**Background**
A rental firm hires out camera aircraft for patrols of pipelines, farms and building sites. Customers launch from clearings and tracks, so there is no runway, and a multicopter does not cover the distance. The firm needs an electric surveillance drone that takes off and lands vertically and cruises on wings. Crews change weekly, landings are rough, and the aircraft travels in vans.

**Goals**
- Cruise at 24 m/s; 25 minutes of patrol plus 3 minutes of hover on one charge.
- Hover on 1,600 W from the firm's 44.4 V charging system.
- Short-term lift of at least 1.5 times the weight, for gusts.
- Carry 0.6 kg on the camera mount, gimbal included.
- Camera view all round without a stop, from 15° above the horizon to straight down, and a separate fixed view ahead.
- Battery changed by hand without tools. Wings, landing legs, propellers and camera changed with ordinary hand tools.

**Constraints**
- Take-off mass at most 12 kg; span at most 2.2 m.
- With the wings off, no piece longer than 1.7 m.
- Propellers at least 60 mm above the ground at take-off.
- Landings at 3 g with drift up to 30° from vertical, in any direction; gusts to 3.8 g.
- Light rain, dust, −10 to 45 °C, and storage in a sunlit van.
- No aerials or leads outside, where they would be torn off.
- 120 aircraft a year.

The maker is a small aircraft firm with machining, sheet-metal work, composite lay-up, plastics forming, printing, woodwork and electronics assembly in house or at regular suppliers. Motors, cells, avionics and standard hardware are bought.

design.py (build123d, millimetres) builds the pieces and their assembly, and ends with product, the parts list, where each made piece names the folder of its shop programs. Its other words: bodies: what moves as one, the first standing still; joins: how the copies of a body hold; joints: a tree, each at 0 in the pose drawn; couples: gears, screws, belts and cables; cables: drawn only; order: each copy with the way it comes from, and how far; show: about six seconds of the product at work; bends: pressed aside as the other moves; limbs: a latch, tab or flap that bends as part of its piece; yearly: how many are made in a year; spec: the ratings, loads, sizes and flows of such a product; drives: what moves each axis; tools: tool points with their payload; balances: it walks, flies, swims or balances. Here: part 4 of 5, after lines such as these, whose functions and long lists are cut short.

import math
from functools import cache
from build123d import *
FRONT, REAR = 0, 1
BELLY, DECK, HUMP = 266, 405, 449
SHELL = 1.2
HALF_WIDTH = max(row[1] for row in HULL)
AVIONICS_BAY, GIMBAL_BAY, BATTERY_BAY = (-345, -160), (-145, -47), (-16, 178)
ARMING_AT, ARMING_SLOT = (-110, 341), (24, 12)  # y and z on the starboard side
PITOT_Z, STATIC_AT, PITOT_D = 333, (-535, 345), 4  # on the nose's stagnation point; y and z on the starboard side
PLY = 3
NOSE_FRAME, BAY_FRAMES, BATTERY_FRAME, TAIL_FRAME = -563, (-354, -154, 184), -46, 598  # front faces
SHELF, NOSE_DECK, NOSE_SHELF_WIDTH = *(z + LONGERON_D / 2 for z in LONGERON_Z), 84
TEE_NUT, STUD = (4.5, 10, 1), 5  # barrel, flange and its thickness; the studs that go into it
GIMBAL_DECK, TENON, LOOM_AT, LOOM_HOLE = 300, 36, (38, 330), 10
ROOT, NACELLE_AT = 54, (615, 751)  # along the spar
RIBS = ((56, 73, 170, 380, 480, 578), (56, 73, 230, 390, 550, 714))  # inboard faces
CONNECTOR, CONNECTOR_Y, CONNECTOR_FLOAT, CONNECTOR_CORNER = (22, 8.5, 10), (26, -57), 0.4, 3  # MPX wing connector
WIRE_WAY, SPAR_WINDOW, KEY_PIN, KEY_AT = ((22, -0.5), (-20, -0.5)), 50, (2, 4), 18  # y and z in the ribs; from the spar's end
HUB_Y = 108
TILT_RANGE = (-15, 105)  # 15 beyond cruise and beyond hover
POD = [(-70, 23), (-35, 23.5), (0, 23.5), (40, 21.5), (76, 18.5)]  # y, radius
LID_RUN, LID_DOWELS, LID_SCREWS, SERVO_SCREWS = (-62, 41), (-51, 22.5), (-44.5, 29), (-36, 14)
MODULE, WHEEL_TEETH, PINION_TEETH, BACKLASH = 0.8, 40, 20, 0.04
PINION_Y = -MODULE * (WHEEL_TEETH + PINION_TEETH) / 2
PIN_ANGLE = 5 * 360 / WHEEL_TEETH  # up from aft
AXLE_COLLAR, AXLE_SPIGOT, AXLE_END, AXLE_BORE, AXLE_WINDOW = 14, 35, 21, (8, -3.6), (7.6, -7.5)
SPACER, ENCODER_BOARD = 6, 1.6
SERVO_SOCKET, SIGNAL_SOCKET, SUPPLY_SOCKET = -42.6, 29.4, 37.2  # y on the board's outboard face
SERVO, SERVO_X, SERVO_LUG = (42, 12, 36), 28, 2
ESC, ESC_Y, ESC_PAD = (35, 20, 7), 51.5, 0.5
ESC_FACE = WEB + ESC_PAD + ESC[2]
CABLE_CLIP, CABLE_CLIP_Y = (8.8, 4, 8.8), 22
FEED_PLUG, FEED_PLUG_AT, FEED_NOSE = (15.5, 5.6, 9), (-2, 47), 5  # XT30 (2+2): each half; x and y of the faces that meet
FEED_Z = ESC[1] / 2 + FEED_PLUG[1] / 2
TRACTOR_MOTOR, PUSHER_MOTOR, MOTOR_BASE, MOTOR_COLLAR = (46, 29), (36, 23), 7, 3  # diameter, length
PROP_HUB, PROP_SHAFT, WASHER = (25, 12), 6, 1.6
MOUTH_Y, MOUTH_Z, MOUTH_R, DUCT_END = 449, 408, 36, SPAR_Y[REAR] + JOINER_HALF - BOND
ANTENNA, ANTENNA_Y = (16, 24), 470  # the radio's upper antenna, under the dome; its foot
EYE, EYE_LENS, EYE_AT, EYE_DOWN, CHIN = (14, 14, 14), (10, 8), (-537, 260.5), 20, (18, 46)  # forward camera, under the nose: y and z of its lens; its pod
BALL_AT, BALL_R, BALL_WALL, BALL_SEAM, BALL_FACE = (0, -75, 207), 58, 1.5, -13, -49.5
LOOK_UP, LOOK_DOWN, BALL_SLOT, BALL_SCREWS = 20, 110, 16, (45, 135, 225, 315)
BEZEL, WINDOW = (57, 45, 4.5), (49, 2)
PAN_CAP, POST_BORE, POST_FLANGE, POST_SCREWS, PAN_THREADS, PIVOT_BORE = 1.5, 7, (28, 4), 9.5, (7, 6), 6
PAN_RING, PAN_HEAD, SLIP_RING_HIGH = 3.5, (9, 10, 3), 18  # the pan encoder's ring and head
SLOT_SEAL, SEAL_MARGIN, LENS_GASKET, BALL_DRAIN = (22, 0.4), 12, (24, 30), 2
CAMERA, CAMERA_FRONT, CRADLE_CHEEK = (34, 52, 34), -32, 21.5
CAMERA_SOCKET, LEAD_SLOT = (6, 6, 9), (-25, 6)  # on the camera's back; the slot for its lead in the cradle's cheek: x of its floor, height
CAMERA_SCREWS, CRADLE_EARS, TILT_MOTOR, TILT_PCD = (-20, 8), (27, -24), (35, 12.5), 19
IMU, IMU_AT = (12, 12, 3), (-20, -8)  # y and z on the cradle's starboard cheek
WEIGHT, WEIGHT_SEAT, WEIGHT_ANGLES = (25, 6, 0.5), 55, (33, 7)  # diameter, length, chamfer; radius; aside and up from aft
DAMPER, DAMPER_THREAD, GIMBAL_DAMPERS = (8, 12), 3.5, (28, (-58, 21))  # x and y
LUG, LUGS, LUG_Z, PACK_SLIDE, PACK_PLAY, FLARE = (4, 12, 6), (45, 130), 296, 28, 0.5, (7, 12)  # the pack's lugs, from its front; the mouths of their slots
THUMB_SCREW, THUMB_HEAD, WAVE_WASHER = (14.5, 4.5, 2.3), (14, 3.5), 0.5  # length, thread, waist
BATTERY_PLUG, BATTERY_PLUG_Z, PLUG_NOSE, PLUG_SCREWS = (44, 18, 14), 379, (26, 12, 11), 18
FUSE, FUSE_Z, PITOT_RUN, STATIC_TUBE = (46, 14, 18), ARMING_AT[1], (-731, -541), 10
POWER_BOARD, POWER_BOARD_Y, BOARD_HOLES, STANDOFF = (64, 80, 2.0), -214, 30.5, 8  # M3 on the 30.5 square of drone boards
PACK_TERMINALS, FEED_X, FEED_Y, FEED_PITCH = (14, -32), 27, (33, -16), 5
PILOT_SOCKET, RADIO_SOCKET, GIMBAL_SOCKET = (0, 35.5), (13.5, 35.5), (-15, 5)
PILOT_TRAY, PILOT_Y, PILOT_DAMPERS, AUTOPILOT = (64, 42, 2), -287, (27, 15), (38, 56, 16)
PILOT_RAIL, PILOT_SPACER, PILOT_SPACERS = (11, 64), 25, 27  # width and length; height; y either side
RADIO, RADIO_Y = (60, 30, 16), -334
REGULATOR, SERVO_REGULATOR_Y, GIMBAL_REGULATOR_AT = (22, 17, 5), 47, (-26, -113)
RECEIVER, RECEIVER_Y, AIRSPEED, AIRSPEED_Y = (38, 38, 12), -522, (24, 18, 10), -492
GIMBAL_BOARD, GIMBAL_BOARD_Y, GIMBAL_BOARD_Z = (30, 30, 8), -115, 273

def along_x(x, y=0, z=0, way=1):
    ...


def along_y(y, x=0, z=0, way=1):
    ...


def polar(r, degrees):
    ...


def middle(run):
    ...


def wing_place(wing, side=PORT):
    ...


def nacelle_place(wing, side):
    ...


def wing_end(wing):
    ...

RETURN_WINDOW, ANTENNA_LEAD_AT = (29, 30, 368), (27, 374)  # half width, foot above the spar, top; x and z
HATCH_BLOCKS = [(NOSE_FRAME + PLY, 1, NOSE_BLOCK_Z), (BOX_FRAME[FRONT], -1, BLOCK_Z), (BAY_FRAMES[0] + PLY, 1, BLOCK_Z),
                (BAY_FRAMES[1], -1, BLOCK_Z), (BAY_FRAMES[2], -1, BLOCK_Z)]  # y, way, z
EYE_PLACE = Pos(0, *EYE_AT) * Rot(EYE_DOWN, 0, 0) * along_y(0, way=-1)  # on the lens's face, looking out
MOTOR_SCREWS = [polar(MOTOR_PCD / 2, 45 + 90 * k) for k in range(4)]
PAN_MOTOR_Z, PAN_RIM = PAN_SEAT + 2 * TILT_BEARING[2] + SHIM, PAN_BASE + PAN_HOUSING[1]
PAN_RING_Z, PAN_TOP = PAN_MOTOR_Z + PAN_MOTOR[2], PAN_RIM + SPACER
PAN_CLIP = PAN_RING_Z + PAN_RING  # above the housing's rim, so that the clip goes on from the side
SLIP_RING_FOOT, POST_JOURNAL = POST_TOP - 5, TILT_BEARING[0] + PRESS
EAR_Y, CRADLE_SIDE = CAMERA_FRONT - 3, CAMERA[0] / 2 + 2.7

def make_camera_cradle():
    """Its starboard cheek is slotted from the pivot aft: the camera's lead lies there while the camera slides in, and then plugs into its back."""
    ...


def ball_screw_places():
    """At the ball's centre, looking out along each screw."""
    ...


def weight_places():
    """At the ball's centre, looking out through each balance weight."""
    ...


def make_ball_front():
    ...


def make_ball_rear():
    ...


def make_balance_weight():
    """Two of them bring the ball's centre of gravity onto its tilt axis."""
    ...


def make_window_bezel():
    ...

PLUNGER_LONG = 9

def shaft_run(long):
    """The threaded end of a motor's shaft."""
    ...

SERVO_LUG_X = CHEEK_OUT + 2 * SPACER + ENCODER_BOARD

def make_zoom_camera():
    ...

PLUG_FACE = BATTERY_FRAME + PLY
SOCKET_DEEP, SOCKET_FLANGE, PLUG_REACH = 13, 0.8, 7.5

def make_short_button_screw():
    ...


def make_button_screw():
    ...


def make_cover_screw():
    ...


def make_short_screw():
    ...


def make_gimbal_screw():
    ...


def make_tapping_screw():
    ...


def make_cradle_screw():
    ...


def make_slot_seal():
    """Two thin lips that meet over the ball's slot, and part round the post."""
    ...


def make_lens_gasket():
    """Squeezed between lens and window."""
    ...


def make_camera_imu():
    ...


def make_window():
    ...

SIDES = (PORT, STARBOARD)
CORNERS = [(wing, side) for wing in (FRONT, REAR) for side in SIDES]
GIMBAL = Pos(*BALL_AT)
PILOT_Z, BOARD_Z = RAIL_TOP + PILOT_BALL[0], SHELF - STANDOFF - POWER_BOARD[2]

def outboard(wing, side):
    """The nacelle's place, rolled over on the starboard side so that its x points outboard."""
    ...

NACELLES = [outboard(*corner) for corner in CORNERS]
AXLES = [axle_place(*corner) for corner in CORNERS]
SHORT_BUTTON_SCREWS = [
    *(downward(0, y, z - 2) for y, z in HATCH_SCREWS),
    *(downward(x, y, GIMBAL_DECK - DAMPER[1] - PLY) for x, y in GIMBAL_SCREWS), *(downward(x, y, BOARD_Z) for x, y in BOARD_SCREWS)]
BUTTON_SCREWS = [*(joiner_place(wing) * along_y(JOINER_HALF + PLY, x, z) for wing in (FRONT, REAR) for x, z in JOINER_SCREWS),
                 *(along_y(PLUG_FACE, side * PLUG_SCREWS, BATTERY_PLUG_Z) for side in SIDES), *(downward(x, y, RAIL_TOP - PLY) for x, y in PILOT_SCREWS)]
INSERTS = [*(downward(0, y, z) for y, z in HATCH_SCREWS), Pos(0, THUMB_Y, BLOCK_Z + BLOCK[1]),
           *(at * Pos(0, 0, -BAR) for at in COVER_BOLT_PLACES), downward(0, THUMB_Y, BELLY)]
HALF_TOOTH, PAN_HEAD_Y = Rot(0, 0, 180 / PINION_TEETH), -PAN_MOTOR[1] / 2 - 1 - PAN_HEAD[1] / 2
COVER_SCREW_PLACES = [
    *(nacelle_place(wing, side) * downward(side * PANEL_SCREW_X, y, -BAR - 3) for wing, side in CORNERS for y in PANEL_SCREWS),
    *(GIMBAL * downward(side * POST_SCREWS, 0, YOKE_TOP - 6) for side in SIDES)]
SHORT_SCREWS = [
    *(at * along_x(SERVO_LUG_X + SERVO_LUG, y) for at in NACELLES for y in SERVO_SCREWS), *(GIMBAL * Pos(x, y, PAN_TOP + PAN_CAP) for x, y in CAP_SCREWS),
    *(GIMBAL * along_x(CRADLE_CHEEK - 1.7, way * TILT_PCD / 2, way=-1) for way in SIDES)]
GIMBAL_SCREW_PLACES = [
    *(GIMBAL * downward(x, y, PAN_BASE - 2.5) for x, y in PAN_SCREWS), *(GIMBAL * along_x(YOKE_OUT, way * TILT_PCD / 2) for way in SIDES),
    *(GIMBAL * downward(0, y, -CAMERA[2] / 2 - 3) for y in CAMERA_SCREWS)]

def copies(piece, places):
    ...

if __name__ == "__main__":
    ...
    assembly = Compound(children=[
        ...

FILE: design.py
        GIMBAL * make_camera_cradle(),  # Camera cradle-1
        GIMBAL * make_zoom_camera(),  # Zoom camera-1
        GIMBAL * along_x(-CRADLE_SIDE, *IMU_AT, way=-1) * make_camera_imu(),  # Camera IMU-1
        GIMBAL * along_y(BALL_FACE + WINDOW[1]) * make_lens_gasket(),  # Lens gasket-1
        GIMBAL * Rot(-LOOK_DOWN - SEAL_MARGIN, 0, 0) * make_slot_seal(),  # Slot seal-1
        GIMBAL * make_ball_front(),  # Ball front-1
        GIMBAL * make_ball_rear(),  # Ball rear-1
        *copies(make_balance_weight(), [GIMBAL * at * Pos(0, 0, WEIGHT_SEAT - WEIGHT[1]) for at in weight_places()]),  # Balance weight
        GIMBAL * along_y(BALL_FACE + BEZEL[2], way=-1) * make_window_bezel(),  # Window bezel-1
        GIMBAL * along_y(BALL_FACE + WINDOW[1], way=-1) * make_window(),  # Window-1

        *copies(make_short_button_screw(), SHORT_BUTTON_SCREWS),  # Short button screw
        *copies(make_button_screw(), BUTTON_SCREWS),  # Button screw
        *copies(make_cover_screw(), COVER_SCREW_PLACES),  # Cover screw
        *copies(make_short_screw(), SHORT_SCREWS),  # Short screw
        *copies(make_gimbal_screw(), GIMBAL_SCREW_PLACES),  # Gimbal screw
        *copies(make_cradle_screw(), [GIMBAL * along_y(CAMERA_FRONT, side * CRADLE_EARS[0], CRADLE_EARS[1]) for side in SIDES]),  # Cradle screw
        *copies(make_tapping_screw(), [GIMBAL * at * Pos(0, 0, BALL_R - 0.6) for at in ball_screw_places()]),  # Tapping screw
    ])


# ======================================================================== the product
NAMES = ["front port", "front starboard", "rear port", "rear starboard"]
GREY, BLACK, ANODISED = "#a9aab0 paint", "black plastic", "aluminium"


def spot(at, x=0, y=0, z=0):
    return [round(v, 3) for v in (at * Pos(x, y, z)).position]


def way_of(at, x=0, y=0, z=0):
    return [round(v, 6) for v in (at * Pos(x, y, z)).position - at.position]


def some(name, first, count=1):
    return [f"{name}-{first + k}" for k in range(count)]


def share(name, k, count=1, skip=0):
    """The copies that belong to the k-th nacelle or wing."""
    return some(name, skip + k * count + 1, count)


def made(names, material, finish):
    return {name: {"folder": name.lower().replace(" ", "_"), "material": material, "finish": finish} for name in names}


def both_sides(*names):
    return [f"{name} {side}" for name in names for side in ("port", "starboard")]


def bought(what, grams, finish=BLACK, material="ABS", **more):
    return {"bought": what, "grams": grams, "finish": finish, "material": material, **more}


def thread(d, start, end, male=False):
    return {"male": male, "d": d, "pitch": {2.5: 0.45, 3: 0.5, 4: 0.7, 6: 1}[d], "from": list(start), "to": list(end)}


def motor_pieces(name, what, size, grams):
    foot = [thread(3, (x, y, 0), (x, y, MOTOR_BASE - 0.5)) for x, y in MOTOR_SCREWS]
    shaft = [thread(PROP_SHAFT, *((0, 0, z) for z in shaft_run(size[1])), male=True)]
    return {f"{name} stator": bought(what, grams[0], "aluminium", "aluminium", threads=foot),
            f"{name} bell": bought(what, grams[1], "#45464b paint", "steel", threads=shaft)}


SERVO_NAME = "brushless wing servo 12 mm, steel gears, 25T spline, 270 degrees, 8.4 V 25 W, 2.5 N m"
PAN_MOTOR_NAME, TILT_MOTOR_NAME = "frameless gimbal motor 32 x 10, 12 V 8 W", "gimbal motor 35 x 12.5 with encoder, 12 V 10 W"
SLIP_RING_NAME, ARMING_NAME = "capsule slip ring 12.5, 18 ways 2 A", "anti-spark arming switch with loop key, 60 V 120 A"
PAN_ENCODER_NAME = "absolute magnetic ring encoder 12 x 18, 16 bit, 5 V 0.1 W"
TILT_MOTOR_THREADS = [thread(2.5, (way * TILT_PCD / 2, 0, 0), (way * TILT_PCD / 2, 0, 5.5)) for way in SIDES]
PIECES = {
    **made(both_sides("Shell"), "PC-ABS", GREY),
    **made(both_sides("Front upper skin", "Front lower skin", "Rear upper skin", "Rear lower skin"), "aluminium 5052-H32", GREY),
    "Intake": {"folder": "intake", "material": "PA12", "finish": GREY, "inside": "#2a2b2f paint"},
    **made(["Keel", "Ventral fin", "Nose hatch", "Avionics hatch", "Battery hatch", "Belly plate", "Ball front", "Ball rear",
            *both_sides("Leg", "Nacelle cover", "Lower cover", "Front panel", "Rear panel"),
            *both_sides("Front inner tail", "Front outer tail", "Rear inner tail", "Rear outer tail")], "PA12", GREY),
    **made(["Stem", "Hatch block", "Gear guard", "Yoke", "Camera cradle",
            *both_sides("Battery guide", "Leg rib", "Front inner nose", "Front outer nose", "Rear inner nose", "Rear outer nose")], "PA12", "white plastic"),
    **made(["Nose frame", "Front box frame", "Front spar frame", "Bay frame", "Battery frame", "Rear box frame", "Tail frame", "Nose shelf", "Avionics shelf",
            "Gimbal shelf", "Pilot rail", "Front rib", "End rib", "Rear root rib", "Rear pin rib", "Rear inner rib", "Rear middle rib", "Rear outer rib"], "plywood", "plywood"),
    **made(["Seam strip", "Keel strip", "Stringer"], "PC-ABS", BLACK),
    **made(["Front root rib", "Front pin rib"], "aluminium 6061-T6", ANODISED),  # they take the legs' pitching moment to the incidence pin
    **made(["Pilot tray"], "stainless steel 304", "steel"),
    **made(["Rear spar frame"], "plywood", "black paint"),
    **made(["Front joiner", "Rear joiner", "Nacelle frame", "Nacelle lid", "Pan housing", "Pan post", "Pivot pin"], "aluminium 6061-T6", ANODISED),
    **made(["Front spar", "Rear spar", "Root ferrule", "Stub axle", "Tilt wheel", "Motor mount"], "aluminium 7075-T6", ANODISED),
    **made(["Incidence pin", "Tilt pinion"], "alloy steel 42CrMo4", "nickel"),  # from quenched and tempered bar
    **made(["Window bezel"], "aluminium 6061-T6", "black paint"),
    **made(["Balance weight"], "brass C360", "brass"),
    **made(["Pan cap"], "aluminium 5052-H32", "aluminium"),
    **made(["Dome"], "PC", "chrome"),  # a mirror lacquer without metal, which the radio's waves pass
    **made(["Power board", "Encoder board"], "FR4", "green"),
    "Longeron": bought("polycarbonate tube 8 x 6 x 1042", 27.5, "clear", "PC"),
    "Leg rod": bought("carbon fibre rod 6 x 205", 9, material="carbon fibre"),
    "Fin rod": bought("carbon fibre rod 8 x 215", 17, material="carbon fibre"),
    "Panel rod": bought("carbon fibre rod 6 x 100", 4.4, material="carbon fibre"),
    **{name: bought(f"carbon propeller 18.5 x 13 in, {hand}-hand", 42, "#d0d0d4 paint", "carbon fibre") for name, hand in zip(both_sides("Tractor propeller"), ("left", "right"))},
    **{name: bought(f"carbon pusher propeller 14.5 x 13 in, {hand}-hand", 24, "#d0d0d4 paint", "carbon fibre") for name, hand in zip(both_sides("Pusher propeller"), ("left", "right"))},
    **motor_pieces("Tractor", "brushless outrunner motor 46 x 29, 170 KV, 44.4 V 650 W", TRACTOR_MOTOR, (100, 70)),
    **motor_pieces("Pusher", "brushless outrunner motor 36 x 23, 200 KV, 44.4 V 400 W", PUSHER_MOTOR, (65, 45)),
    "Speed controller": bought("brushless speed controller 12S 30 A, with adjustable current limit, potted", 14),
    "Thermal pad": bought("adhesive thermal pad 35 x 12 x 0.5", 0.5, "grey rubber", "silicone"),
    "Servo case": bought(SERVO_NAME, 43, "black paint", "aluminium"),
    "Servo output": bought(SERVO_NAME, 2, "steel", "steel"),
    "Servo spacer": bought("hexagon spacer M2.5 x 6, male and female", 0.8, "brass", "brass", threads=[
        thread(2.5, (0, 0, SPACER), (0, 0, SPACER - 5.2)), thread(2.5, (0, 0, 0), (0, 0, -5), male=True)]),
    **{name: bought(f"hexagon spacer M3 x {high}, male and female", grams, metal, metal, threads=[
        thread(3, (0, 0, high), (0, 0, high - deep)), thread(3, (0, 0, 0), (0, 0, -STUD), male=True)])
       for name, high, deep, grams, metal in (("Board spacer", STANDOFF, 6, 1.6, "brass"), ("Pilot spacer", PILOT_SPACER, 7, 1.7, "aluminium"))},
    "Tee nut": bought("tee nut M3 for 3 mm plywood", 0.7, "zinc steel", "steel", threads=[thread(3, (0, 0, -PLY), (0, 0, TEE_NUT[2]))]),
    "Damper": bought("silicone vibration mount 8 x 12, 30 Shore A, 5 N/mm, M3 stud and M3 thread", 1.5, "black rubber", "silicone", threads=[
        thread(3, (0, 0, 0), (0, 0, -STUD), male=True), thread(3, (0, 0, DAMPER[1]), (0, 0, DAMPER[1] - DAMPER_THREAD))]),
    "Pilot mount": bought("hollow silicone damping ball 10 x 10, 30 Shore A, 0.5 N/mm", 0.4, "blue rubber", "silicone"),
    "Thumb screw": bought("captive knurled thumb screw M3 x 14.5, waisted shank", 4.5, "steel", "stainless steel 304", threads=[
        thread(3, (0, 0, THUMB_SCREW[1] - THUMB_SCREW[0]), (0, 0, -THUMB_SCREW[0]), male=True)]),
    "Vent mesh": bought("self-adhesive water-repellent vent mesh 29 x 13", 0.05, "black fabric", "fabric"),
    "Nacelle socket": bought("XT30 (2+2) connector, 30 A and two signal contacts, keyed: socket", 1.5, "yellow plastic", "PA6"),
    "Nacelle plug": bought("XT30 (2+2) connector, 30 A and two signal contacts, keyed: plug", 1.5, "yellow plastic", "PA6"),
    "Lip seal": bought("shaft lip seal 14 x 20 x 3, NBR", 1, "black rubber", "rubber NBR"),
    "Grommet": bought("edge grommet for a 7.6 hole, silicone", 0.1, "black rubber", "silicone"),
    "Spar grommet": bought("edge grommet for a 7.6 hole in 1 mm wall, silicone", 0.1, "black rubber", "silicone"),
    "Rib grommet": bought("edge grommet for a 19 x 6 slot in 3 mm sheet, silicone", 0.2, "black rubber", "silicone"),
    "Slot seal": bought("self-adhesive twin-lip slot seal 22 x 156, silicone, low friction", 1.6, "black rubber", "silicone"),
    "Lens gasket": bought("self-adhesive foam ring 24 x 30 x 8, closed cell", 0.2, "black rubber", "foam"),
    "Filter": bought("water-repellent filter foam 60 x 117 x 6", 1.3, "black rubber", "foam"),
    "Ball plunger": bought("ball plunger M4 x 9 with locking patch, 12 N", 0.6, "steel", "stainless steel 304", threads=[
        thread(4, (0, 0, 0), (0, 0, PLUNGER_LONG), male=True)]),
    "Cable clip": bought("adhesive cable clip 9 x 4, nylon", 0.2, "white plastic", "PA6"),
    "Cross pin": bought("hardened dowel pin ISO 8734, 3 x 30", 1.7, "steel", "steel"),
    "Shim": bought("shim washer 12 x 14.5 x 0.5", 0.2, "steel", "steel"),  # picked in steps of 0.05 to take up the end play
    "Wing socket": bought("MPX wing connector, 8 contacts of 35 A, keyed: snap-in floating socket", 4, material="PA6"),
    "Wing plug": bought("MPX wing connector, 8 contacts of 35 A, keyed: snap-in plug", 4, material="PA6"),
    "Battery": bought("slide-in lithium-ion battery pack 12S, 44.4 V 12 Ah, with protection and thermistor", 2800, "#27408b plastic", "PVC"),
    "Battery plug": bought("blind-mate battery connector with floating nose, 60 V 120 A", 18, "yellow plastic", "PA6", threads=[
        thread(3, (side * PLUG_SCREWS, 0, 0), (side * PLUG_SCREWS, 0, -7)) for side in SIDES]),
    "Fuse holder": bought("insulating case with bolt-down fuse 100 A 58 V", 24, material="PA6"),
    "Arming socket": bought(ARMING_NAME, 14, material="PA6"),
    "Arming plug": bought(ARMING_NAME, 10, GREY, "PA6"),
    "Autopilot": bought("autopilot with inertial sensors, two supply inputs, CAN and 16 pulse outputs for servos, 5 V 2.5 W", 48),
    "Radio": bought("data and video radio 2.4 GHz with a patch antenna and a socket for a second, 12 V 4 W", 58, "aluminium", "aluminium"),
    "Radio antenna": bought("stub antenna 2.4 GHz, 16 x 24, with coaxial lead", 4),
    "Servo regulator": bought("step-down regulator module 60 V to 8.4 V 3 A, potted, with a plug on each lead", 4),
    "Gimbal regulator": bought("step-down regulator module 60 V to 12 V 3 A", 4),
    "GNSS receiver": bought("GNSS receiver with compass, 5 V 0.5 W", 20),
    "Airspeed sensor": bought("differential pressure airspeed sensor 5 V 0.05 W", 5),
    "Pitot tube": bought("pitot tube 4 x 190 with hose barb", 3, "aluminium", "aluminium"),
    "Static port": bought("flush static port 4 x 10", 0.6, "aluminium", "aluminium"),
    "Forward camera": bought("sealed camera module 14 x 14, 12 V 1 W", 5),
    "Gimbal controller": bought("two-axis brushless gimbal controller 12 V 2 A", 10),
    "Pan stator": bought(PAN_MOTOR_NAME, 32, "copper", "steel"),
    "Pan rotor": bought(PAN_MOTOR_NAME, 10, "steel", "steel"),
    "Pan encoder ring": bought(PAN_ENCODER_NAME, 2.5, "steel", "steel"),
    "Pan encoder head": bought(PAN_ENCODER_NAME, 0.5),
    "Camera IMU": bought("inertial sensor module for gimbals, 5 V 0.1 W", 1),
    "Tilt stator": bought(TILT_MOTOR_NAME, 24, "black paint", "aluminium", threads=TILT_MOTOR_THREADS),
    "Tilt rotor": bought(TILT_MOTOR_NAME, 16, "black paint", "aluminium", threads=TILT_MOTOR_THREADS),
    "Slip ring case": bought(SLIP_RING_NAME, 7),
    "Slip ring rotor": bought(SLIP_RING_NAME, 2),
    "Zoom camera": bought("zoom block camera 10 x, 12 V 3 W", 110, material="aluminium", threads=[
        thread(2.5, (0, y, -CAMERA[2] / 2), (0, y, 6.5 - CAMERA[2] / 2)) for y in CAMERA_SCREWS]),
    "Window": bought("coated glass window 49 x 2", 9, "#3a2c28 glass", "glass"),
    # The bearings are sealed, and the magnet is magnetised across its diameter; screws into metal are set with threadlocker,
    # but for the lock screws, which have a locking patch.
    **{name: {"bought": size} for name, size in {
        "Main bearing inner": "BEARING 6801", "Main bearing outer": "BEARING 6801", "Small bearing inner": "BEARING 688", "Small bearing outer": "BEARING 688",
        "Clip": "DIN6799 9", "Wave washer": "DIN137 M3", "Magnet": "MAGNET 6x2.5", "Lid dowel": "ISO2338 3x10", "Key pin": "ISO2338 2x4", "Hatch insert": "INSERT M3x4",
        "Lock screw": "ISO10642 M4x16", "Short button screw": "ISO7380 M3x6", "Button screw": "ISO7380 M3x8", "Motor screw": "ISO4762 M3x8",
        "Cover screw": "ISO4762 M3x10", "Lid screw": "ISO4762 M3x12", "Cover bolt": "ISO4762 M3x20", "Short screw": "ISO4762 M2.5x6",
        "Gimbal screw": "ISO4762 M2.5x8", "Leg screw": "TAPPING 2.9x13",
        "Tapping screw": "TAPPING 2.2x6.5", "Cradle screw": "TAPPING 2.2x9.5", "Propeller washer": "ISO7089 M6", "Propeller nut": "ISO7040 M6"}.items()},
}


def put(what, way=None, travel=30, **more):
    step = {"put": [what] if isinstance(what, str) else what, **more}
    return {**step, "from": list(way), "travel": travel} if way else step

def group(name, steps, way, travel):
    return [{"group": name, "steps": steps}, put("@" + name, way, travel)]


def bearing(size, number):
    return [f"{size} bearing inner-{number}", f"{size} bearing outer-{number}"]


def joined(how, one, *others):
    return [[one, other, how] for other in others]


UP, DOWN, AHEAD, AFT, TO_PORT, TO_STARBOARD = (0, 0, 1), (0, 0, -1), (0, -1, 0), (0, 1, 0), (1, 0, 0), (-1, 0, 0)
LONGERONS, SHELLS = some("Longeron", 1, 4), ["Shell port-1", "Shell starboard-1"]
GUIDES, STRINGERS = ["Battery guide port-1", "Battery guide starboard-1"], some("Stringer", 1, 2)
JOINERS, BOX_FRAMES, SPAR_FRAMES = ([f"{end} {piece}-1" for end in ("Front", "Rear")] for piece in ("joiner", "box frame", "spar frame"))
BULKHEADS = [BOX_FRAMES[FRONT], *some("Bay frame", 1, 3)]
bodies, joints, couples, drives = {"airframe": SHELLS}, [], [], []


def taped(one, *others):
    return joined("glue", one, *others)  # double-sided tape, which lets the unit be changed


# ---- Fuselage
DECK_FRAMES = [*BULKHEADS, SPAR_FRAMES[FRONT], "Battery frame-1"]
joins = [
    *(join for name in ("Nose frame-1", *DECK_FRAMES, BOX_FRAMES[REAR], SPAR_FRAMES[REAR]) for join in joined("glue", name, *LONGERONS, *STRINGERS, *SHELLS)),
    *joined("glue", *SHELLS), *joined("glue", "Tail frame-1", *STRINGERS, *SHELLS), *([*pair, "glue"] for pair in zip(STRINGERS + GUIDES, 2 * SHELLS)),
    *joined("glue", "Seam strip-1", *DECK_FRAMES, *SHELLS), *joined("glue", "Keel strip-1", BULKHEADS[3], BOX_FRAMES[REAR], SPAR_FRAMES[REAR], "Tail frame-1", *SHELLS),
    *joined("glue", "Stem-1", "Nose frame-1", *SHELLS), *joined("glue", "Keel-1", *SHELLS), *joined("glue", "Fin rod-1", "Ventral fin-1"),
    *joined("glue", "Intake-1", *SHELLS, SPAR_FRAMES[REAR]), *([*pair, "glue"] for pair in zip(2 * JOINERS, SPAR_FRAMES + BOX_FRAMES)),
    *joined("glue", "Intake-1", "Dome-1", "Radio antenna-1"), *joined("glue", "Nose hatch-1", "Forward camera-1"),  # with silicone, which can be cut
    *joined("glue", "Nose shelf-1", *LONGERONS[2:], "Nose frame-1", BULKHEADS[0]), *joined("glue", "Avionics shelf-1", *LONGERONS[:2], *BULKHEADS[1:3], *SHELLS),
    *joined("glue", "Gimbal shelf-1", BULKHEADS[2], "Battery frame-1", *SHELLS),
    *(join for guide, longeron in zip(GUIDES, LONGERONS) for join in joined("glue", guide, longeron, "Battery frame-1", BULKHEADS[3])),
    *([*pair, "glue"] for pair in zip(some("Hatch block", 1, 5), ["Nose frame-1", *BULKHEADS])),
    *([f"Hatch insert-{k}", f"Hatch block-{k}", "press"] for k in range(1, 6)), *joined("press", "Battery hatch-1", "Hatch insert-14"),  # knurled, and melted in
    *joined("glue", "Avionics shelf-1", *some("Tee nut", 1, 8)), *joined("glue", "Gimbal shelf-1", *some("Tee nut", 9, 4)),
    *(join for k in range(4) for join in joined("snap", f"Pilot mount-{k + 1}", "Pilot tray-1", f"Pilot rail-{k // 2 + 1}")),
    *joined("glue", "Pitot tube-1", "Nose frame-1", "Stem-1"), *joined("glue", SHELLS[1], "Static port-1", "Arming socket-1"),
    *joined("glue", "Battery frame-1", "Fuse holder-1"), *taped(BULKHEADS[3], "Filter-1"),
    *taped("Nose shelf-1", "GNSS receiver-1", "Airspeed sensor-1"), *taped("Pilot tray-1", "Autopilot-1"), *taped("Avionics shelf-1", "Radio-1"),
    *taped("Gimbal shelf-1", "Gimbal regulator-1"), *taped("Belly plate-1", "Gimbal controller-1"),
    *joined("snap", "Battery-1", *GUIDES), *joined("press", "Battery plug-1", "Battery-1")]  # the plug's contacts are sprung


def wing_box(wing):
    """The joiner is screwed to its spar frame; both slide forward until its tenons are home in the box frame."""
    steps = [put(SPAR_FRAMES[wing]), put(JOINERS[wing], AHEAD, 10), put(some("Button screw", 4 * wing + 1, 4), AFT, 12)]
    return [put(BOX_FRAMES[wing], AFT, 1050), *group(f"wing box {wing + 1}", steps, AFT, 1050)]


order = [
    put(LONGERONS), put("Nose frame-1", AHEAD), put("Nose shelf-1", AFT, 1050), *wing_box(FRONT), *(put(name, AFT, 1050) for name in BULKHEADS[1:3]),
    *group("gimbal shelf", [put("Gimbal shelf-1"), put(some("Tee nut", 9, 4), UP, 8)], AFT, 1050),
    put("Battery frame-1", AFT, 1050), put(BULKHEADS[3], AFT, 1050), *wing_box(REAR),
    {"group": "avionics", "steps": [put("Avionics shelf-1"), put(some("Tee nut", 1, 8), UP, 8)]}, put("@avionics", path=[[0, 0, 15], [100, 0, 0]]),
    put("Battery plug-1", path=[[0, -20, 0], [0, 0, 90]]), put(some("Button screw", 9, 2), AFT, 12), put("Fuse holder-1", AFT),
    put(STRINGERS[0], TO_PORT), put("Tail frame-1", TO_STARBOARD, 80), put(STRINGERS[1], TO_STARBOARD), put("Seam strip-1", UP), put("Keel strip-1", DOWN),
    put(GUIDES[0], TO_PORT), put(GUIDES[1], TO_STARBOARD),
    *(step for k, (_, way, _) in enumerate(HATCH_BLOCKS, 1) for step in group(
        f"hatch block {k}", [put(f"Hatch block-{k}"), put(f"Hatch insert-{k}", way_of(INSERTS[k - 1], z=1), 8)], (0, way, 0), 10)),
    put("Intake-1", UP, 90), put("Stem-1", AHEAD), put(SHELLS[0], TO_PORT, 70), put("Keel-1", TO_STARBOARD, 50),
    *group("starboard shell", [put(SHELLS[1]), put("Static port-1", TO_PORT, 5)], TO_STARBOARD, 70),
    put("Pitot tube-1", AHEAD, 180), put(["Arming socket-1", "Arming plug-1"], TO_STARBOARD),
    put("Radio antenna-1", path=[[0, -24, 0], [0, 0, 60]]), put("Dome-1", path=[[0, -20, 0], [0, 0, 70]]),
    *group("fin", [put("Ventral fin-1"), put("Fin rod-1", UP, 160)], DOWN, 80), put(some("Leg screw", 9, 2), TO_STARBOARD, 25),
    put(["GNSS receiver-1", "Airspeed sensor-1"], DOWN, 120), put("Radio-1", path=[[0, 0, -15], [0, 25, 0], [0, 0, -50]]),
    put(some("Board spacer", 1, 4) + some("Pilot spacer", 1, 4) + some("Damper", 1, 4), DOWN, 70), put("Gimbal regulator-1", path=[[0, 0, -2], [8, 0, 0], [0, 0, -40]]),
    put("Power board-1", DOWN, 60), put(some("Short button screw", 9, 4), DOWN, 12),
    *group("autopilot", [put("Pilot tray-1"), put(some("Pilot mount", 1, 4), DOWN, 10), put(some("Pilot rail", 1, 2), DOWN, 10), put("Autopilot-1", DOWN)], DOWN, 60),
    put(some("Button screw", 11, 4), DOWN, 12)]

# ---- Wings, nacelles and rotors
for k, (name, (wing, side)) in enumerate(zip(NAMES, CORNERS)):
    n, at, hand, end = k + 1, nacelle_place(wing, side), name.split()[1], name.split()[0].title()
    out, inward, up, down, aft, ahead = (way_of(at, *v) for v in ((side, 0, 0), (-side, 0, 0), UP, DOWN, AFT, AHEAD))
    spar_, axle, wheel, frame_, lid, pinion = f"{end} spar-{k % 2 + 1}", *(f"{piece}-{n}" for piece in ("Stub axle", "Tilt wheel", "Nacelle frame", "Nacelle lid", "Tilt pinion"))
    covers, outer = [f"{half} cover {hand}-{wing + 1}" for half in ("Nacelle", "Lower")], f"{end} panel {hand}-1"
    skins, meshes = [f"{end} {face} skin {hand}-1" for face in ("upper", "lower")], share("Vent mesh", k, 2)
    noses, tails = ([f"{end} {where} {edge} {hand}-1" for where in ("inner", "outer")] for edge in ("nose", "tail"))
    middle_ribs = share("Front rib", k, 3) if wing == FRONT else [f"Rear {where} rib-{k % 2 + 1}" for where in ("inner", "middle", "outer")]
    ribs = [f"{end} root rib-{k % 2 + 1}", f"{end} pin rib-{k % 2 + 1}", *middle_ribs, f"End rib-{n}"]
    leg_ = [f"Leg rib {hand}-1", f"Leg rod-{n}", f"Leg {hand}-1"] if wing == FRONT else []
    spacers, pads, controllers = share("Servo spacer", k, 4), share("Thermal pad", k, 2), share("Speed controller", k, 2)
    inserts, mount_screws = share("Hatch insert", k, 2, len(HATCH_BLOCKS)), share("Motor screw", k, 2, 32)
    bodies[f"{name} nacelle"] = [
        frame_, lid, *covers, outer, *meshes, *spacers, *pads, *controllers, *inserts, *mount_screws, *share("Motor screw", k, 8),
        *(copy for piece in ("Main bearing outer", "Small bearing outer", "Lid dowel", "Lid screw", "Cover screw", "Cover bolt", "Short screw") for copy in share(piece, k, 2)),
        *(f"{piece}-{n}" for piece in ("Servo case", "Encoder board", "Servo regulator", "Lip seal", "Cable clip", "Panel rod", "Gear guard", "Motor mount",
                                       "Nacelle socket", "Nacelle plug", "Tractor stator", "Pusher stator"))]
    bodies[f"{name} pinion"] = [pinion, f"Servo output-{n}", *share("Small bearing inner", k, 2)]
    tilt = {"type": "hinge", "axis": way_of(at, -1)}
    joints += [{"name": f"{name} tilt", "on": "airframe", "moves": f"{name} nacelle", "at": spot(at), "range": list(TILT_RANGE), **tilt},
               {"name": f"{name} pinion", "on": f"{name} nacelle", "moves": f"{name} pinion", "at": spot(at, 0, PINION_Y), **tilt}]
    couples.append({"follows": f"{name} pinion", "drive": f"{name} tilt", "ratio": WHEEL_TEETH / PINION_TEETH, "between": [pinion, wheel]})
    drives.append({"joint": f"{name} tilt", "by": [f"Servo case-{n}", f"Servo output-{n}"], "rated": 2, "peak": 4.8, "speed": 120})
    propellers = []
    for j, (kind, way, rated, peak, rpm) in enumerate((("Tractor", ahead, 0.6, 1, 6500), ("Pusher", aft, 0.3, 0.55, 7500))):
        rotor, stack = f"{name} {kind.lower()}", [f"{kind} propeller {hand}-{wing + 1}", f"Propeller washer-{2 * k + j + 1}", f"Propeller nut-{2 * k + j + 1}"]
        bodies[rotor] = [f"{kind} bell-{n}", *stack]
        joints.append({"name": rotor, "type": "hinge", "on": f"{name} nacelle", "moves": rotor, "at": spot(at, 0, (2 * j - 1) * HUB_Y), "axis": ahead})
        drives.append({"joint": rotor, "by": [f"{kind} stator-{n}", f"{kind} bell-{n}"], "rated": rated, "peak": peak, "speed": 6 * rpm})
        propellers += [put(copy, way) for copy in stack]
    joins += [
        *joined("glue", spar_, *ribs, f"Root ferrule-{n}", axle, f"Spar grommet-{n}", *leg_[:1]),
        *(join for face in skins for join in joined("glue", face, *ribs, *noses, *tails, *leg_[:1])),
        *joined("glue", noses[0], *ribs[:4]), *joined("glue", noses[1], *ribs[3:]),
        *joined("glue", f"Incidence pin-{n}", *ribs[:2]),  # with the wing locked in a joiner, which sets the pin's place and clocks the spar
        *joined("snap", f"Wing plug-{n}", ribs[0]), *joined("snap", f"Wing socket-{n}", SHELLS[k % 2]),
        *joined("glue", axle, f"Magnet-{n}", f"Grommet-{n}"), *joined("press", f"Cross pin-{n}", wheel, axle), *joined("press", f"Key pin-{n}", axle),
        *joined("snap", f"Clip-{n}", axle), *joined("glue", pinion, *share("Small bearing inner", k, 2)),
        *joined("glue", pinion, f"Servo output-{n}"),  # low-strength retaining compound leaves the spline no backlash; a drift through the pinion's bore frees the servo
        *joined("press", lid, f"Main bearing outer-{2 * n - 1}", f"Small bearing outer-{2 * n - 1}"),
        *joined("press", frame_, f"Main bearing outer-{2 * n}", f"Small bearing outer-{2 * n}", *share("Lid dowel", k, 2)),
        *joined("glue", frame_, f"Panel rod-{n}"), *joined("press", covers[0], *inserts),
        *taped(frame_, f"Cable clip-{n}", f"Gear guard-{n}", *pads), *taped(pads[0], controllers[0]), *taped(controllers[1], pads[1], f"Servo regulator-{n}"),
        *taped(f"Nacelle socket-{n}", *controllers), *joined("press", f"Nacelle plug-{n}", f"Nacelle socket-{n}"), *taped(covers[1], meshes[0]), *taped(outer, meshes[1]),
        *([*joined("glue", *leg_[1:]), *joined("snap", f"Rib grommet-{n}", ribs[1])] if wing == FRONT else [])]
    nacelle = [
        put(frame_), put([f"Pusher stator-{n}", f"Pusher bell-{n}"], aft), put(some("Motor screw", 8 * k + 5, 4), ahead, 9),
        *group(f"{name} tractor", [
            put(f"Motor mount-{n}"), put([f"Tractor stator-{n}", f"Tractor bell-{n}"], ahead), put(some("Motor screw", 8 * k + 1, 4), aft, 9)], ahead, 20),
        put(mount_screws, way_of(NACELLES[k], z=1), 10),
        put(bearing("Main", 2 * n), out), put(bearing("Small", 2 * n), inward), put(share("Lid dowel", k, 2), inward), put(pinion, inward, 45), put(wheel, inward),
        put(f"Gear guard-{n}", inward), *(put(copy, way) for stack in (pads, controllers) for copy, way in zip(stack, (inward, out))),
        *group(f"{name} lid", [put(lid), put(bearing("Main", 2 * n - 1), inward), put(bearing("Small", 2 * n - 1), out)], inward, 20),
        put(share("Lid screw", k, 2), inward, 14), put([f"Cable clip-{n}", f"Nacelle socket-{n}"], up), put(f"Servo regulator-{n}", out),
        *group(f"{name} axle", [put(axle), put(f"Magnet-{n}", out, 10), put(f"Grommet-{n}", way_of(AXLES[k], y=-1), 10)], inward, 60),
        put(f"Cross pin-{n}", way_of(AXLES[k], 1), 36), put(f"Shim-{n}", out, 8), put(f"Clip-{n}", way_of(AXLES[k], -1), 14), put(f"Lip seal-{n}", inward, 55),
        put(spacers[:2], out, 10), put(f"Encoder board-{n}", out, 10), put(spacers[2:], out, 10), put([f"Servo case-{n}", f"Servo output-{n}"], out, 15),
        put(share("Short screw", k, 2), out, 10), put(f"Panel rod-{n}", out)]
    order += [  # the harness is drawn in from the root, and plugged to the nacelle before the covers close
        put(f"Wing socket-{n}", out, 20),
        *group(f"{name} wing", [
            put(spar_), put(f"Root ferrule-{n}", inward, 115), *(put(copy, out, 680) for copy in ribs[:3] + leg_[:1] + ribs[3:]),
            put([f"Incidence pin-{n}", f"Wing plug-{n}"], inward), put(f"Spar grommet-{n}", (aft, ahead)[wing], 5),
            *([put(f"Rib grommet-{n}", out, 6)] if wing == FRONT else []),
            *group(f"{name} nacelle", nacelle, out, 45), put(f"Key pin-{n}", aft, 6),
            put(f"Nacelle plug-{n}", path=[way_of(at, 0, -FEED_NOSE - 1), way_of(at, z=20)]),
            *(put(copy, ahead) for copy in noses), put(skins[0], up), *(put(copy, down) for copy in tails), put(skins[1], down),
            *([*group(f"{name} leg", [put(leg_[2]), put(leg_[1], UP, 200)], DOWN, 20), put(share("Leg screw", k, 4), DOWN, 15)] if leg_ else []),
            *group(f"{name} cover", [put(covers[0]), put(inserts, down, 6)], up, 30),
            *group(f"{name} lower cover", [put(covers[1]), put(meshes[0], up, 8)], down, 30), put(share("Cover bolt", k, 2), down),
            *group(f"{name} panel", [put(outer), put(meshes[1], inward, 20)], out, 110), put(share("Cover screw", k, 2), down, 25)], out, 50),
        put([f"Lock screw-{n}", f"Ball plunger-{n}"], down, 40), *propellers]

# ---- Camera gimbal, battery and hatches
bodies["yoke"] = ["Pan post-1", "Yoke-1", "Pan rotor-1", "Pan encoder ring-1", "Slip ring rotor-1", "Tilt stator-1", "Shim-5", "Clip-5", "Small bearing outer-9",
                  *some("Main bearing inner", 9, 2), *some("Cover screw", 9, 2), *some("Gimbal screw", 4, 2)]
bodies["ball"] = ["Camera cradle-1", "Zoom camera-1", "Camera IMU-1", "Lens gasket-1", "Tilt rotor-1", "Pivot pin-1", "Small bearing inner-9", "Ball front-1",
                  "Ball rear-1", "Slot seal-1", "Window bezel-1", "Window-1", *some("Balance weight", 1, 2), *some("Short screw", 12, 2), *some("Gimbal screw", 6, 2),
                  *some("Cradle screw", 1, 2), *some("Tapping screw", 1, 4)]
joints += [{"name": "camera pan", "type": "hinge", "on": "airframe", "moves": "yoke", "at": list(BALL_AT), "axis": list(UP)},
           {"name": "camera tilt", "type": "hinge", "on": "yoke", "moves": "ball", "at": list(BALL_AT), "axis": list(TO_STARBOARD), "range": [-LOOK_DOWN, LOOK_UP]}]
drives += [{"joint": "camera pan", "by": ["Pan stator-1", "Pan rotor-1"], "rated": 0.06, "peak": 0.15, "speed": 120},
           {"joint": "camera tilt", "by": ["Tilt stator-1", "Tilt rotor-1"], "rated": 0.05, "peak": 0.1, "speed": 120}]
joins += [
    *joined("glue", "Pan housing-1", *some("Main bearing outer", 9, 2), "Pan stator-1", "Pan encoder head-1"), *joined("press", "Pan post-1", *some("Main bearing inner", 9, 2)),
    *joined("glue", "Pan post-1", "Pan rotor-1", "Pan encoder ring-1", "Slip ring rotor-1"), *joined("snap", "Clip-5", "Pan post-1"),
    *joined("glue", "Slip ring case-1", "Pan cap-1"), *joined("glue", "Small bearing outer-9", "Yoke-1"), *joined("glue", "Small bearing inner-9", "Pivot pin-1"),
    *joined("glue", "Camera cradle-1", "Pivot pin-1", "Camera IMU-1"), *joined("glue", "Lens gasket-1", "Zoom camera-1"),
    *joined("glue", "Window bezel-1", "Ball front-1", "Window-1"), *joined("glue", "Ball rear-1", *some("Balance weight", 1, 2), "Slot seal-1")]
order += [
    *group("gimbal", [
        put("Belly plate-1"), put(["Pan housing-1", "Gimbal controller-1"], UP), put(some("Gimbal screw", 1, 3), DOWN, 15),
        put(bearing("Main", 9), UP), put(bearing("Main", 10), UP), put("Pan post-1", DOWN), put("Shim-5", UP), put(["Pan stator-1", "Pan rotor-1"], UP),
        put(["Pan encoder ring-1", "Pan encoder head-1"], UP), put("Clip-5", TO_STARBOARD), put(some("Servo spacer", 17, 3), UP, 10),
        put("Pan cap-1", UP), put(some("Short screw", 9, 3), UP, 10), put(["Slip ring case-1", "Slip ring rotor-1"], UP),
        *group("yoke", [put("Yoke-1"), put(bearing("Small", 9), TO_STARBOARD)], DOWN, 20), put(some("Cover screw", 9, 2), DOWN, 14),
        *group("cradle", [put("Camera cradle-1"), put(["Tilt stator-1", "Tilt rotor-1"], TO_PORT), put(some("Short screw", 12, 2), TO_STARBOARD, 9),
                          put("Camera IMU-1", TO_STARBOARD)], DOWN, 45),
        put("Pivot pin-1", TO_STARBOARD), put(some("Gimbal screw", 4, 2), TO_PORT, 10),
        put("Zoom camera-1", AFT, 75), put(some("Gimbal screw", 6, 2), DOWN, 10), put("Lens gasket-1", AHEAD),
        *group("ball front", [put("Ball front-1"), put("Window bezel-1", AHEAD, 10), put("Window-1", AHEAD, 10)], AHEAD, 50),
        put(some("Cradle screw", 1, 2), AFT, 11)], DOWN, 70),
    put(some("Short button screw", 5, 4), DOWN, 25),
    *group("ball rear", [put("Ball rear-1"), *(put(f"Balance weight-{k + 1}", way_of(at, z=-1), 8) for k, at in enumerate(weight_places()))], AFT, 90),
    *(put(f"Tapping screw-{k + 1}", way_of(at, z=1), 10) for k, at in enumerate(ball_screw_places())), put("Slot seal-1", in_place="opened"),
    put("Filter-1", path=[[0, -24, 0], [0, 0, -150]]), put("Battery-1", path=[[0, PACK_SLIDE, 0], [0, 0, -150]]),
    *group("nose hatch", [put("Nose hatch-1"), put("Forward camera-1", way_of(EYE_PLACE, z=-1), 45)], DOWN, 30), put("Avionics hatch-1", DOWN),
    put(some("Short button screw", 1, 4), DOWN, 12),
    {"group": "battery hatch", "steps": [put("Battery hatch-1"), put("Hatch insert-14", DOWN, 8)]},
    put("@battery hatch", turn={"at": [0, BATTERY_BAY[0], BELLY + SHELL], "axis": list(TO_STARBOARD), "angle": 25}, path=[[0, 8, -3], [0, 0, -40]]),
    put("Wave washer-1", DOWN, 8), put("Thumb screw-1", DOWN, 20)]


def cable(d, finish, *route):
    """A cable from corner to corner, each a (body, point); the corners are rounded."""
    points = [Vector(p) for _, p in route]
    legs = [(b - a).normalized() for a, b in zip(points, points[1:])]
    stops = [(route[0][0], points[0], legs[0])]
    for (body, _), corner, before, after in zip(route[1:], points[1:], legs, legs[1:]):
        reach = BEND * d * math.tan(math.radians(before.get_angle(after)) / 2)
        stops += [(body, corner - before * reach, before), (body, corner + after * reach, after)]
    stops.append((route[-1][0], points[-1], legs[-1]))
    return {"d": d, "finish": finish, "through": [[body, [round(v, 2) for v in p], [round(v, 4) for v in way]] for body, p, way in stops]}


def on(body, at, *points):
    return [(body, spot(at, *p)) for p in points]


def outward(side, points):
    return [(side * x, y, z) for x, y, z in points]


def inboard(d, finish, *points):
    return cable(d, finish, *on("airframe", Pos(), *points))


def cores(d, colours, apart, *route):
    """Wires that run side by side, apart by a vector."""
    return [cable(d, colour, *((body, Vector(p) + Vector(apart) * (k - (len(colours) - 1) / 2)) for body, p in route)) for k, colour in enumerate(colours)]


# Supply rails
#   44.4 V, 36 A in hover and 100 A in bursts: pack, blind-mate connector, 100 A fuse, arming switch (the stop: it cuts every drive) and the power
#     board's screw terminals and shunt, in 10 AWG. Each wing has a 30 A fuse, an XT30 and a pair of 14 AWG (9 A in hover, 25 A in bursts), through
#     socket, plug, ribs, stub axle and an XT30 (2+2) to the nacelle's two speed controllers, each of which has three phases to its motor.
#     The controllers limit the phase current to the motors' peak torque: 18 A for a tractor and 12 A for a pusher.
#   8.4 V, 4 x 3 A: a short-circuit-proof regulator in each nacelle, on 20 mm leads from the wing's fused feed; encoder board, tilt servo (3 A at stall).
#     Each wing's five-core cable carries signals only: two cores, the speed controllers' bus, end in the XT30 (2+2); the servo's pulse, the encoder's
#     answer and their ground go on to the encoder board. That lead, the regulator and the servo each have a keyed socket on the board.
#   5 V, 2 x 0.6 A: two modules on the power board, each behind a 1 A fuse, autopilot (0.5 A); from its second input, GNSS receiver and airspeed sensor (0.1 A).
#   12 V, 0.6 A: a module on the power board behind a 1 A fuse, radio, and from there the forward camera (0.4 A together); a coaxial lead to the antenna in the dome.
#   12 V, 3 A: a 2 A fuse on the power board, gimbal regulator, gimbal controller (1.8 A at most). The autopilot sends it the operator's orders and
#     the aircraft's attitude. It drives the pan motor and reads the pan encoder; through the slip ring it serves the tilt motor (3 ways),
#     the tilt encoder (3), the inertial sensor on the cradle (4) and the zoom camera (supply, video and serial control, 6).
# A white cable that runs alone has several cores in one sheath.
# Plugs on the bought units, and the ties that hold the looms to the frames, are not drawn
RED, DARK, WHITE = "red rubber", "black rubber", "white plastic"
PHASES = ("yellow rubber", "blue rubber", DARK)
CORE, MAIN, BEND = 2.2, 5.5, 3.2  # 14 AWG of 0.05 strands in thin PTFE, for lasting flex; 10 AWG; bend radius in diameters
# The wires wind three quarters of a turn round the axle like a clock spring, and close on it as the nacelle tilts up: radius, and angle up from aft
LOOP_START, LOOP = 14.4, [(19.4, 261), (18, 216), (15.4, 168), (14.8, 120)]
PILOT_FRONT, PILOT_REAR, PILOT_FOOT, PILOT_PLUGS = PILOT_Y - AUTOPILOT[1] / 2, PILOT_Y + AUTOPILOT[1] / 2, PILOT_Z - AUTOPILOT[2], PILOT_Z - 10
RADIO_FOOT, SENSOR_PLUGS, SOCKET_X, REGULATOR_FOOT = SHELF - RADIO[2], NOSE_DECK - 6, 16 - HALF_WIDTH, GIMBAL_DECK - REGULATOR[2]
PLUG_BACK, FUSE_BACK, CONTROLLER_TOP = BATTERY_FRAME - BATTERY_PLUG[2], PLUG_FACE - FUSE[2], GIMBAL_BOARD_Z + GIMBAL_BOARD[2]
MAIN_X, MAIN_END, MAIN_Z, LOW_WAY = PACK_TERMINALS[0], POWER_BOARD_Y - PACK_TERMINALS[1], BOARD_Z - MAIN / 2, 287
CONTROLLER_PLUGS, SLIP_RING_TOP = CONTROLLER_TOP - BALL_AT[2], PAN_TOP + PAN_CAP + SLIP_RING_HIGH
LOOM = [(24, -166, 308), (24, -148, 308), (26, -136, 326), (LOOM_AT[0], -122, LOOM_AT[1]), (LOOM_AT[0], 260, LOOM_AT[1])]  # aft, beside the pack
NOSE_LOOM = [(-476, SENSOR_PLUGS), (-452, 340), (-400, 340), (-368, LOW_WAY), (-342, LOW_WAY), (-328, PILOT_PLUGS), (PILOT_FRONT, PILOT_PLUGS)]


def from_board(socket, z):
    """Down from a socket of the power board to z."""
    return [(socket[0], POWER_BOARD_Y - socket[1], height) for height in (BOARD_Z, z)]


def loom_lane(across, up):
    return [(x + 1.2 * across, y, z + 1.2 * up) for x, y, z in LOOM]


cables = [
    inboard(MAIN, RED, (6, PLUG_BACK, BATTERY_PLUG_Z), (6, -84, BATTERY_PLUG_Z), (MAIN_X, -84, FUSE_Z), (MAIN_X, FUSE_BACK, FUSE_Z)),
    inboard(MAIN, RED, (-MAIN_X, FUSE_BACK, FUSE_Z), (-MAIN_X, ARMING_AT[0] + 6, FUSE_Z), (SOCKET_X, ARMING_AT[0] + 6, FUSE_Z)),
    inboard(MAIN, RED, (SOCKET_X, ARMING_AT[0] - 6, FUSE_Z), (-MAIN_X, ARMING_AT[0] - 6, FUSE_Z), (-MAIN_X, -150, MAIN_Z), (-MAIN_X, MAIN_END, MAIN_Z)),
    inboard(MAIN, DARK, (-6, PLUG_BACK, BATTERY_PLUG_Z), (-6, -86, BATTERY_PLUG_Z), (MAIN_X, -150, MAIN_Z), (MAIN_X, MAIN_END, MAIN_Z)),
    inboard(2.5, WHITE, *from_board(PILOT_SOCKET, PILOT_PLUGS), (0, PILOT_REAR, PILOT_PLUGS)),
    *cores(1.2, (RED, DARK), (1.4, 0, 0), *on(
        "airframe", Pos(), *from_board(RADIO_SOCKET, LOW_WAY), (RADIO_SOCKET[0], RADIO_Y, LOW_WAY), (RADIO_SOCKET[0], RADIO_Y, RADIO_FOOT))),
    inboard(2.5, WHITE, (-6, PILOT_FRONT, PILOT_PLUGS), (-6, RADIO_Y + 6, PILOT_PLUGS), (-6, RADIO_Y + 6, RADIO_FOOT)),
    inboard(2, WHITE, *(spot(EYE_PLACE, 0, 0, -EYE_LENS[1] - EYE[2] - run) for run in (0, 10)), (-24, -500, 300), (-24, -520, 322), (-14, -490, 340),  # with slack for the hatch
            *((-4, y, z) for y, z in NOSE_LOOM[1:4]), (-4, RADIO_Y - 7, LOW_WAY), (-4, RADIO_Y - 7, RADIO_FOOT)),
    inboard(2, DARK, (0, ANTENNA_Y, MOUTH_Z), (0, 510, MOUTH_Z), (ANTENNA_LEAD_AT[0], 510, ANTENNA_LEAD_AT[1]), (ANTENNA_LEAD_AT[0], 464, ANTENNA_LEAD_AT[1]),
            (21, 424, 348), (27, 380, 343), *loom_lane(-1, 1)[::-1], (9, -190, LOW_WAY - 4), (9, RADIO_Y, LOW_WAY - 4), (9, RADIO_Y, RADIO_FOOT)),
    inboard(2.5, WHITE, (16, RECEIVER_Y + RECEIVER[1] / 2, SENSOR_PLUGS), (16, *NOSE_LOOM[0]), *((4, y, z) for y, z in NOSE_LOOM[1:])),
    inboard(2, WHITE, (0, AIRSPEED_Y + AIRSPEED[1] / 2, SENSOR_PLUGS), *((0, y, z) for y, z in NOSE_LOOM)),
    inboard(4, "clear", (0, PITOT_RUN[1], PITOT_Z), (0, -525, PITOT_Z), (3, AIRSPEED_Y, PITOT_Z), (3, AIRSPEED_Y, NOSE_DECK - AIRSPEED[2])),  # hose for the ram pressure
    inboard(4, "clear", (STATIC_TUBE - HALF_WIDTH, *STATIC_AT), (-22, *STATIC_AT), (-3, AIRSPEED_Y, STATIC_AT[1]), (-3, AIRSPEED_Y, NOSE_DECK - AIRSPEED[2])),  # and for the static
    # The gimbal's supply, its command line from the autopilot, and its video to the radio
    *cores(1.6, (RED, DARK), (1.8, 0, 0), *on(
        "airframe", Pos(), *from_board(GIMBAL_SOCKET, LOW_WAY + 4), (-18, -165, LOW_WAY + 2), (-18, -118, LOW_WAY + 2), (-18, -118, REGULATOR_FOOT))),
    *cores(1.6, (RED, DARK), (0, 1.8, 0), *on("airframe", Pos(), (-23, -109, REGULATOR_FOOT), (-23, -109, CONTROLLER_TOP - 3), (-GIMBAL_BOARD[0] / 2, -109, CONTROLLER_TOP - 3))),
    inboard(2, WHITE, (-5, PILOT_REAR - 8, PILOT_FOOT), (-5, PILOT_REAR - 8, LOW_WAY - 3), (-5, -190, LOW_WAY - 3), (-5, -165, LOW_WAY + 1), (-5, -124, LOW_WAY + 1), (-5, -124, CONTROLLER_TOP)),
    inboard(2, WHITE, (-11, -124, CONTROLLER_TOP), (-11, -124, LOW_WAY + 1), (-11, RADIO_Y, LOW_WAY + 1), (-11, RADIO_Y, RADIO_FOOT)),
    # From the gimbal controller to slip ring, pan motor and pan encoder
    cable(3.2, WHITE, *on("airframe", GIMBAL, (0, -28, CONTROLLER_PLUGS), (0, -28, SLIP_RING_TOP + 11), (0, 0, SLIP_RING_TOP + 11), (0, 0, SLIP_RING_TOP))),
    *cores(1, PHASES, (1.05, 0, 0), *on("airframe", GIMBAL, (-8, -31, CONTROLLER_PLUGS), (-8, -31, PAN_CLIP), (-8, -10, PAN_CLIP), (-8, -10, PAN_RING_Z))),
    cable(1.4, WHITE, *on("airframe", GIMBAL, (5, -32, CONTROLLER_PLUGS), (5, -32, PAN_RIM + 1.5), (3, PAN_HEAD_Y - PAN_HEAD[1] / 2, PAN_RIM + 1.5))),
    # From the slip ring to tilt motor, tilt encoder, zoom camera and inertial sensor, the last in a slack loop round the pivot
    *cores(1, PHASES, (0, 1.05, 0), *on("yoke", GIMBAL, (1.8, 0, SLIP_RING_FOOT), (1.8, 0, 31), (21, 0, 31), (30.5, 0, 21), (30.5, 0, TILT_MOTOR[0] / 2))),
    cable(1.2, WHITE, *on("yoke", GIMBAL, (0.6, 2.5, SLIP_RING_FOOT), (0.6, 2.5, 31), (21, 3, 31), (30.5, 3, 21), (30.5, 3, TILT_MOTOR[0] / 2 - 0.3))),
    cable(2, WHITE, *on("yoke", GIMBAL, (-1.5, 1, SLIP_RING_FOOT), (-1.5, 1, 30), (-14, 13, 31), (-38, 13, 27), (-48, 6, 14), (-48, 0, 0)),
          *on("ball", GIMBAL, (-CRADLE_SIDE, 0, 0), *((x, CAMERA_FRONT + CAMERA[1] + 4, 0) for x in (-CRADLE_SIDE, -CAMERA_SOCKET[0])))),
    cable(1.4, WHITE, *on("yoke", GIMBAL, (-1.2, -1.6, SLIP_RING_FOOT), (-1.2, -1.6, 29), (-25, -1.6, 28), (-25, 13, 6)),
          *on("ball", GIMBAL, (-25, 10, -11), (-21.5, -5, -11), (-CRADLE_SIDE - IMU[2] / 2, IMU_AT[0] + IMU[1] / 2, IMU_AT[1])))]
SOCKET_FOOT, ESC_TOP, FEED_FRONT, FEED_BACK = SERVO_LUG_X - SPACER, ESC[1] / 2, FEED_PLUG_AT[1] - FEED_PLUG[2], FEED_PLUG_AT[1] + FEED_PLUG[2]
FEED_CONTACTS = {-1: FEED_PLUG_AT[0] - 5, 0: FEED_PLUG_AT[0], 1: FEED_PLUG_AT[0] + 3.6}  # x, by lane
for name, (wing, side) in zip(NAMES, CORNERS):
    here, pod_, nacelle, root = nacelle_place(wing, side), outboard(wing, side), f"{name} nacelle", wing_place(wing, side)
    for lane, finish, across, up in ((0, RED, 1, -1), (1, WHITE, -1, -1), (-1, DARK, 1, 1)):
        rise, contact, level = lane * (CORE + 0.05), CONNECTOR_Y[wing] + 6 * lane, LOW_WAY - 2 + 1.2 * up
        if finish != WHITE:
            start = from_board((FEED_X, FEED_Y[wing] + (up if wing == FRONT else -up) * FEED_PITCH / 2), level)
        else:
            start = [(17, PILOT_FRONT, PILOT_PLUGS), (17, -326, PILOT_PLUGS)] if wing == FRONT else [(17, PILOT_REAR - 8, PILOT_FOOT), (17, PILOT_REAR - 8, level)]
        if wing == FRONT:
            start += [(20.5 + 2.4 * lane, y, level + 2) for y in (-342, -372)]
        else:
            start += [(24 + 1.2 * across, -184, level), *loom_lane(across, up), (24 + 1.2 * across, 320, 326 + 1.2 * up), (20 - 2.4 * lane, 385, 297)]
        cables.append(inboard(CORE, finish, *outward(side, start), *(spot(root, side * s, contact) for s in (20 + 2.4 * lane * (1 - 2 * wing), ROOT - SOCKET_DEEP))))
        (way_y, way_z), window = WIRE_WAY[wing], wing_end(wing) - SPAR_WINDOW
        in_wing = [(RIBS[wing][0] + CONNECTOR[2], contact, 0), (90, contact, 0), (160, way_y, way_z - rise), (window - 20, way_y, way_z - rise),
                   (window, way_y, -rise), (window, 0, -rise)]
        in_axle, x, pin = here * Rot(PIN_ANGLE + 90, 0, 0), AXLE_WINDOW[1], FEED_CONTACTS[lane]
        loop = [*((x + rise, *polar(*corner)) for corner in LOOP), (x + rise, CABLE_CLIP_Y + 4.5, FEED_Z), (pin, FEED_FRONT - 3, FEED_Z), (pin, FEED_FRONT, FEED_Z)]
        cables.append(cable(CORE, finish, *on("airframe", root, *outward(side, in_wing)),
                            *on("airframe", in_axle, *outward(side, [(x + 0.5, 1.4, rise), (x + 0.5 + rise / 2, -LOOP_START, rise)])),
                            *on(nacelle, here, *outward(side, loop))))
        cables.append(cable(1.9, finish, *on(nacelle, here, *outward(side, [(pin, FEED_BACK, FEED_Z), (pin, FEED_BACK + 5, FEED_Z), (-7 + 2.3 * lane, FEED_BACK + 9, ESC_TOP)]))))
    for y, finish in ((49, RED), (52, DARK), (55, WHITE)):
        cables.append(cable(1.9, finish, *on(nacelle, here, (-7, y, -ESC_TOP), (-7, y, -16.3), (7, y, -16.3), (7, y, -ESC_TOP))))
    cables += [
        *cores(CORE, PHASES, way_of(here, 2.3), *on(nacelle, here, *outward(side, [
            (-7, 44, -ESC_TOP), (-2.5, 32, -17.2), (-0.6, 14, -19.2), (-0.6, -20, -19.5), (-2.3, -40, -19.5), (-2.3, POD[0][0], -18.7)]))),
        *cores(CORE, PHASES, way_of(here, 2.3), *on(nacelle, here, *outward(side, [(7, 60, ESC_TOP), (5, 66, 14), (2, POD[-1][0], 14)]))),
        cable(1.5, WHITE, *on(nacelle, pod_, (SOCKET_FOOT, SERVO_SOCKET, 0), (50, SERVO_SOCKET, 0), (50, middle(SERVO_SCREWS) - SERVO[0] / 2, 0))),
        cable(1.4, WHITE, *on(nacelle, here, *outward(side, [
            (4.4, FEED_FRONT, FEED_Z), (4.4, 32, FEED_Z), (17.5, 32, 9), (18, 49, 1.2), (41.5, 49, -1), (41.5, SIGNAL_SOCKET, 0), (SOCKET_FOOT, SIGNAL_SOCKET, 0)]))),
        *cores(1.3, (RED, DARK), way_of(here, z=1.35), *on(nacelle, here, *outward(side, [
            (ESC_FACE + REGULATOR[2], 45.8, -2), (38.2, 45.8, -1), (38.2, SUPPLY_SOCKET, 0), (SOCKET_FOOT, SUPPLY_SOCKET, 0)]))),
        *cores(1.1, (RED, DARK), way_of(here, z=1.2), *on(nacelle, here, *outward(side, [
            (14.5, SERVO_REGULATOR_Y + REGULATOR[0] / 2, -2), (14.5, 65, -2), (ESC_FACE, 65, -2)])))]

# The rotors of one side all turn one way, so the nacelles steer: opposite tilt yaws the aircraft in hover and rolls it in cruise.
FLIGHT = [(90, 0, 0, 0, 3, 1.5), (90, 12, 120, -70, 6, 1.3), (0, 0, 240, -30, 10, 1.8), (0, 12, 300, -15, 11, 0.7), (0, 0, 360, 0, 12, 0.7)]
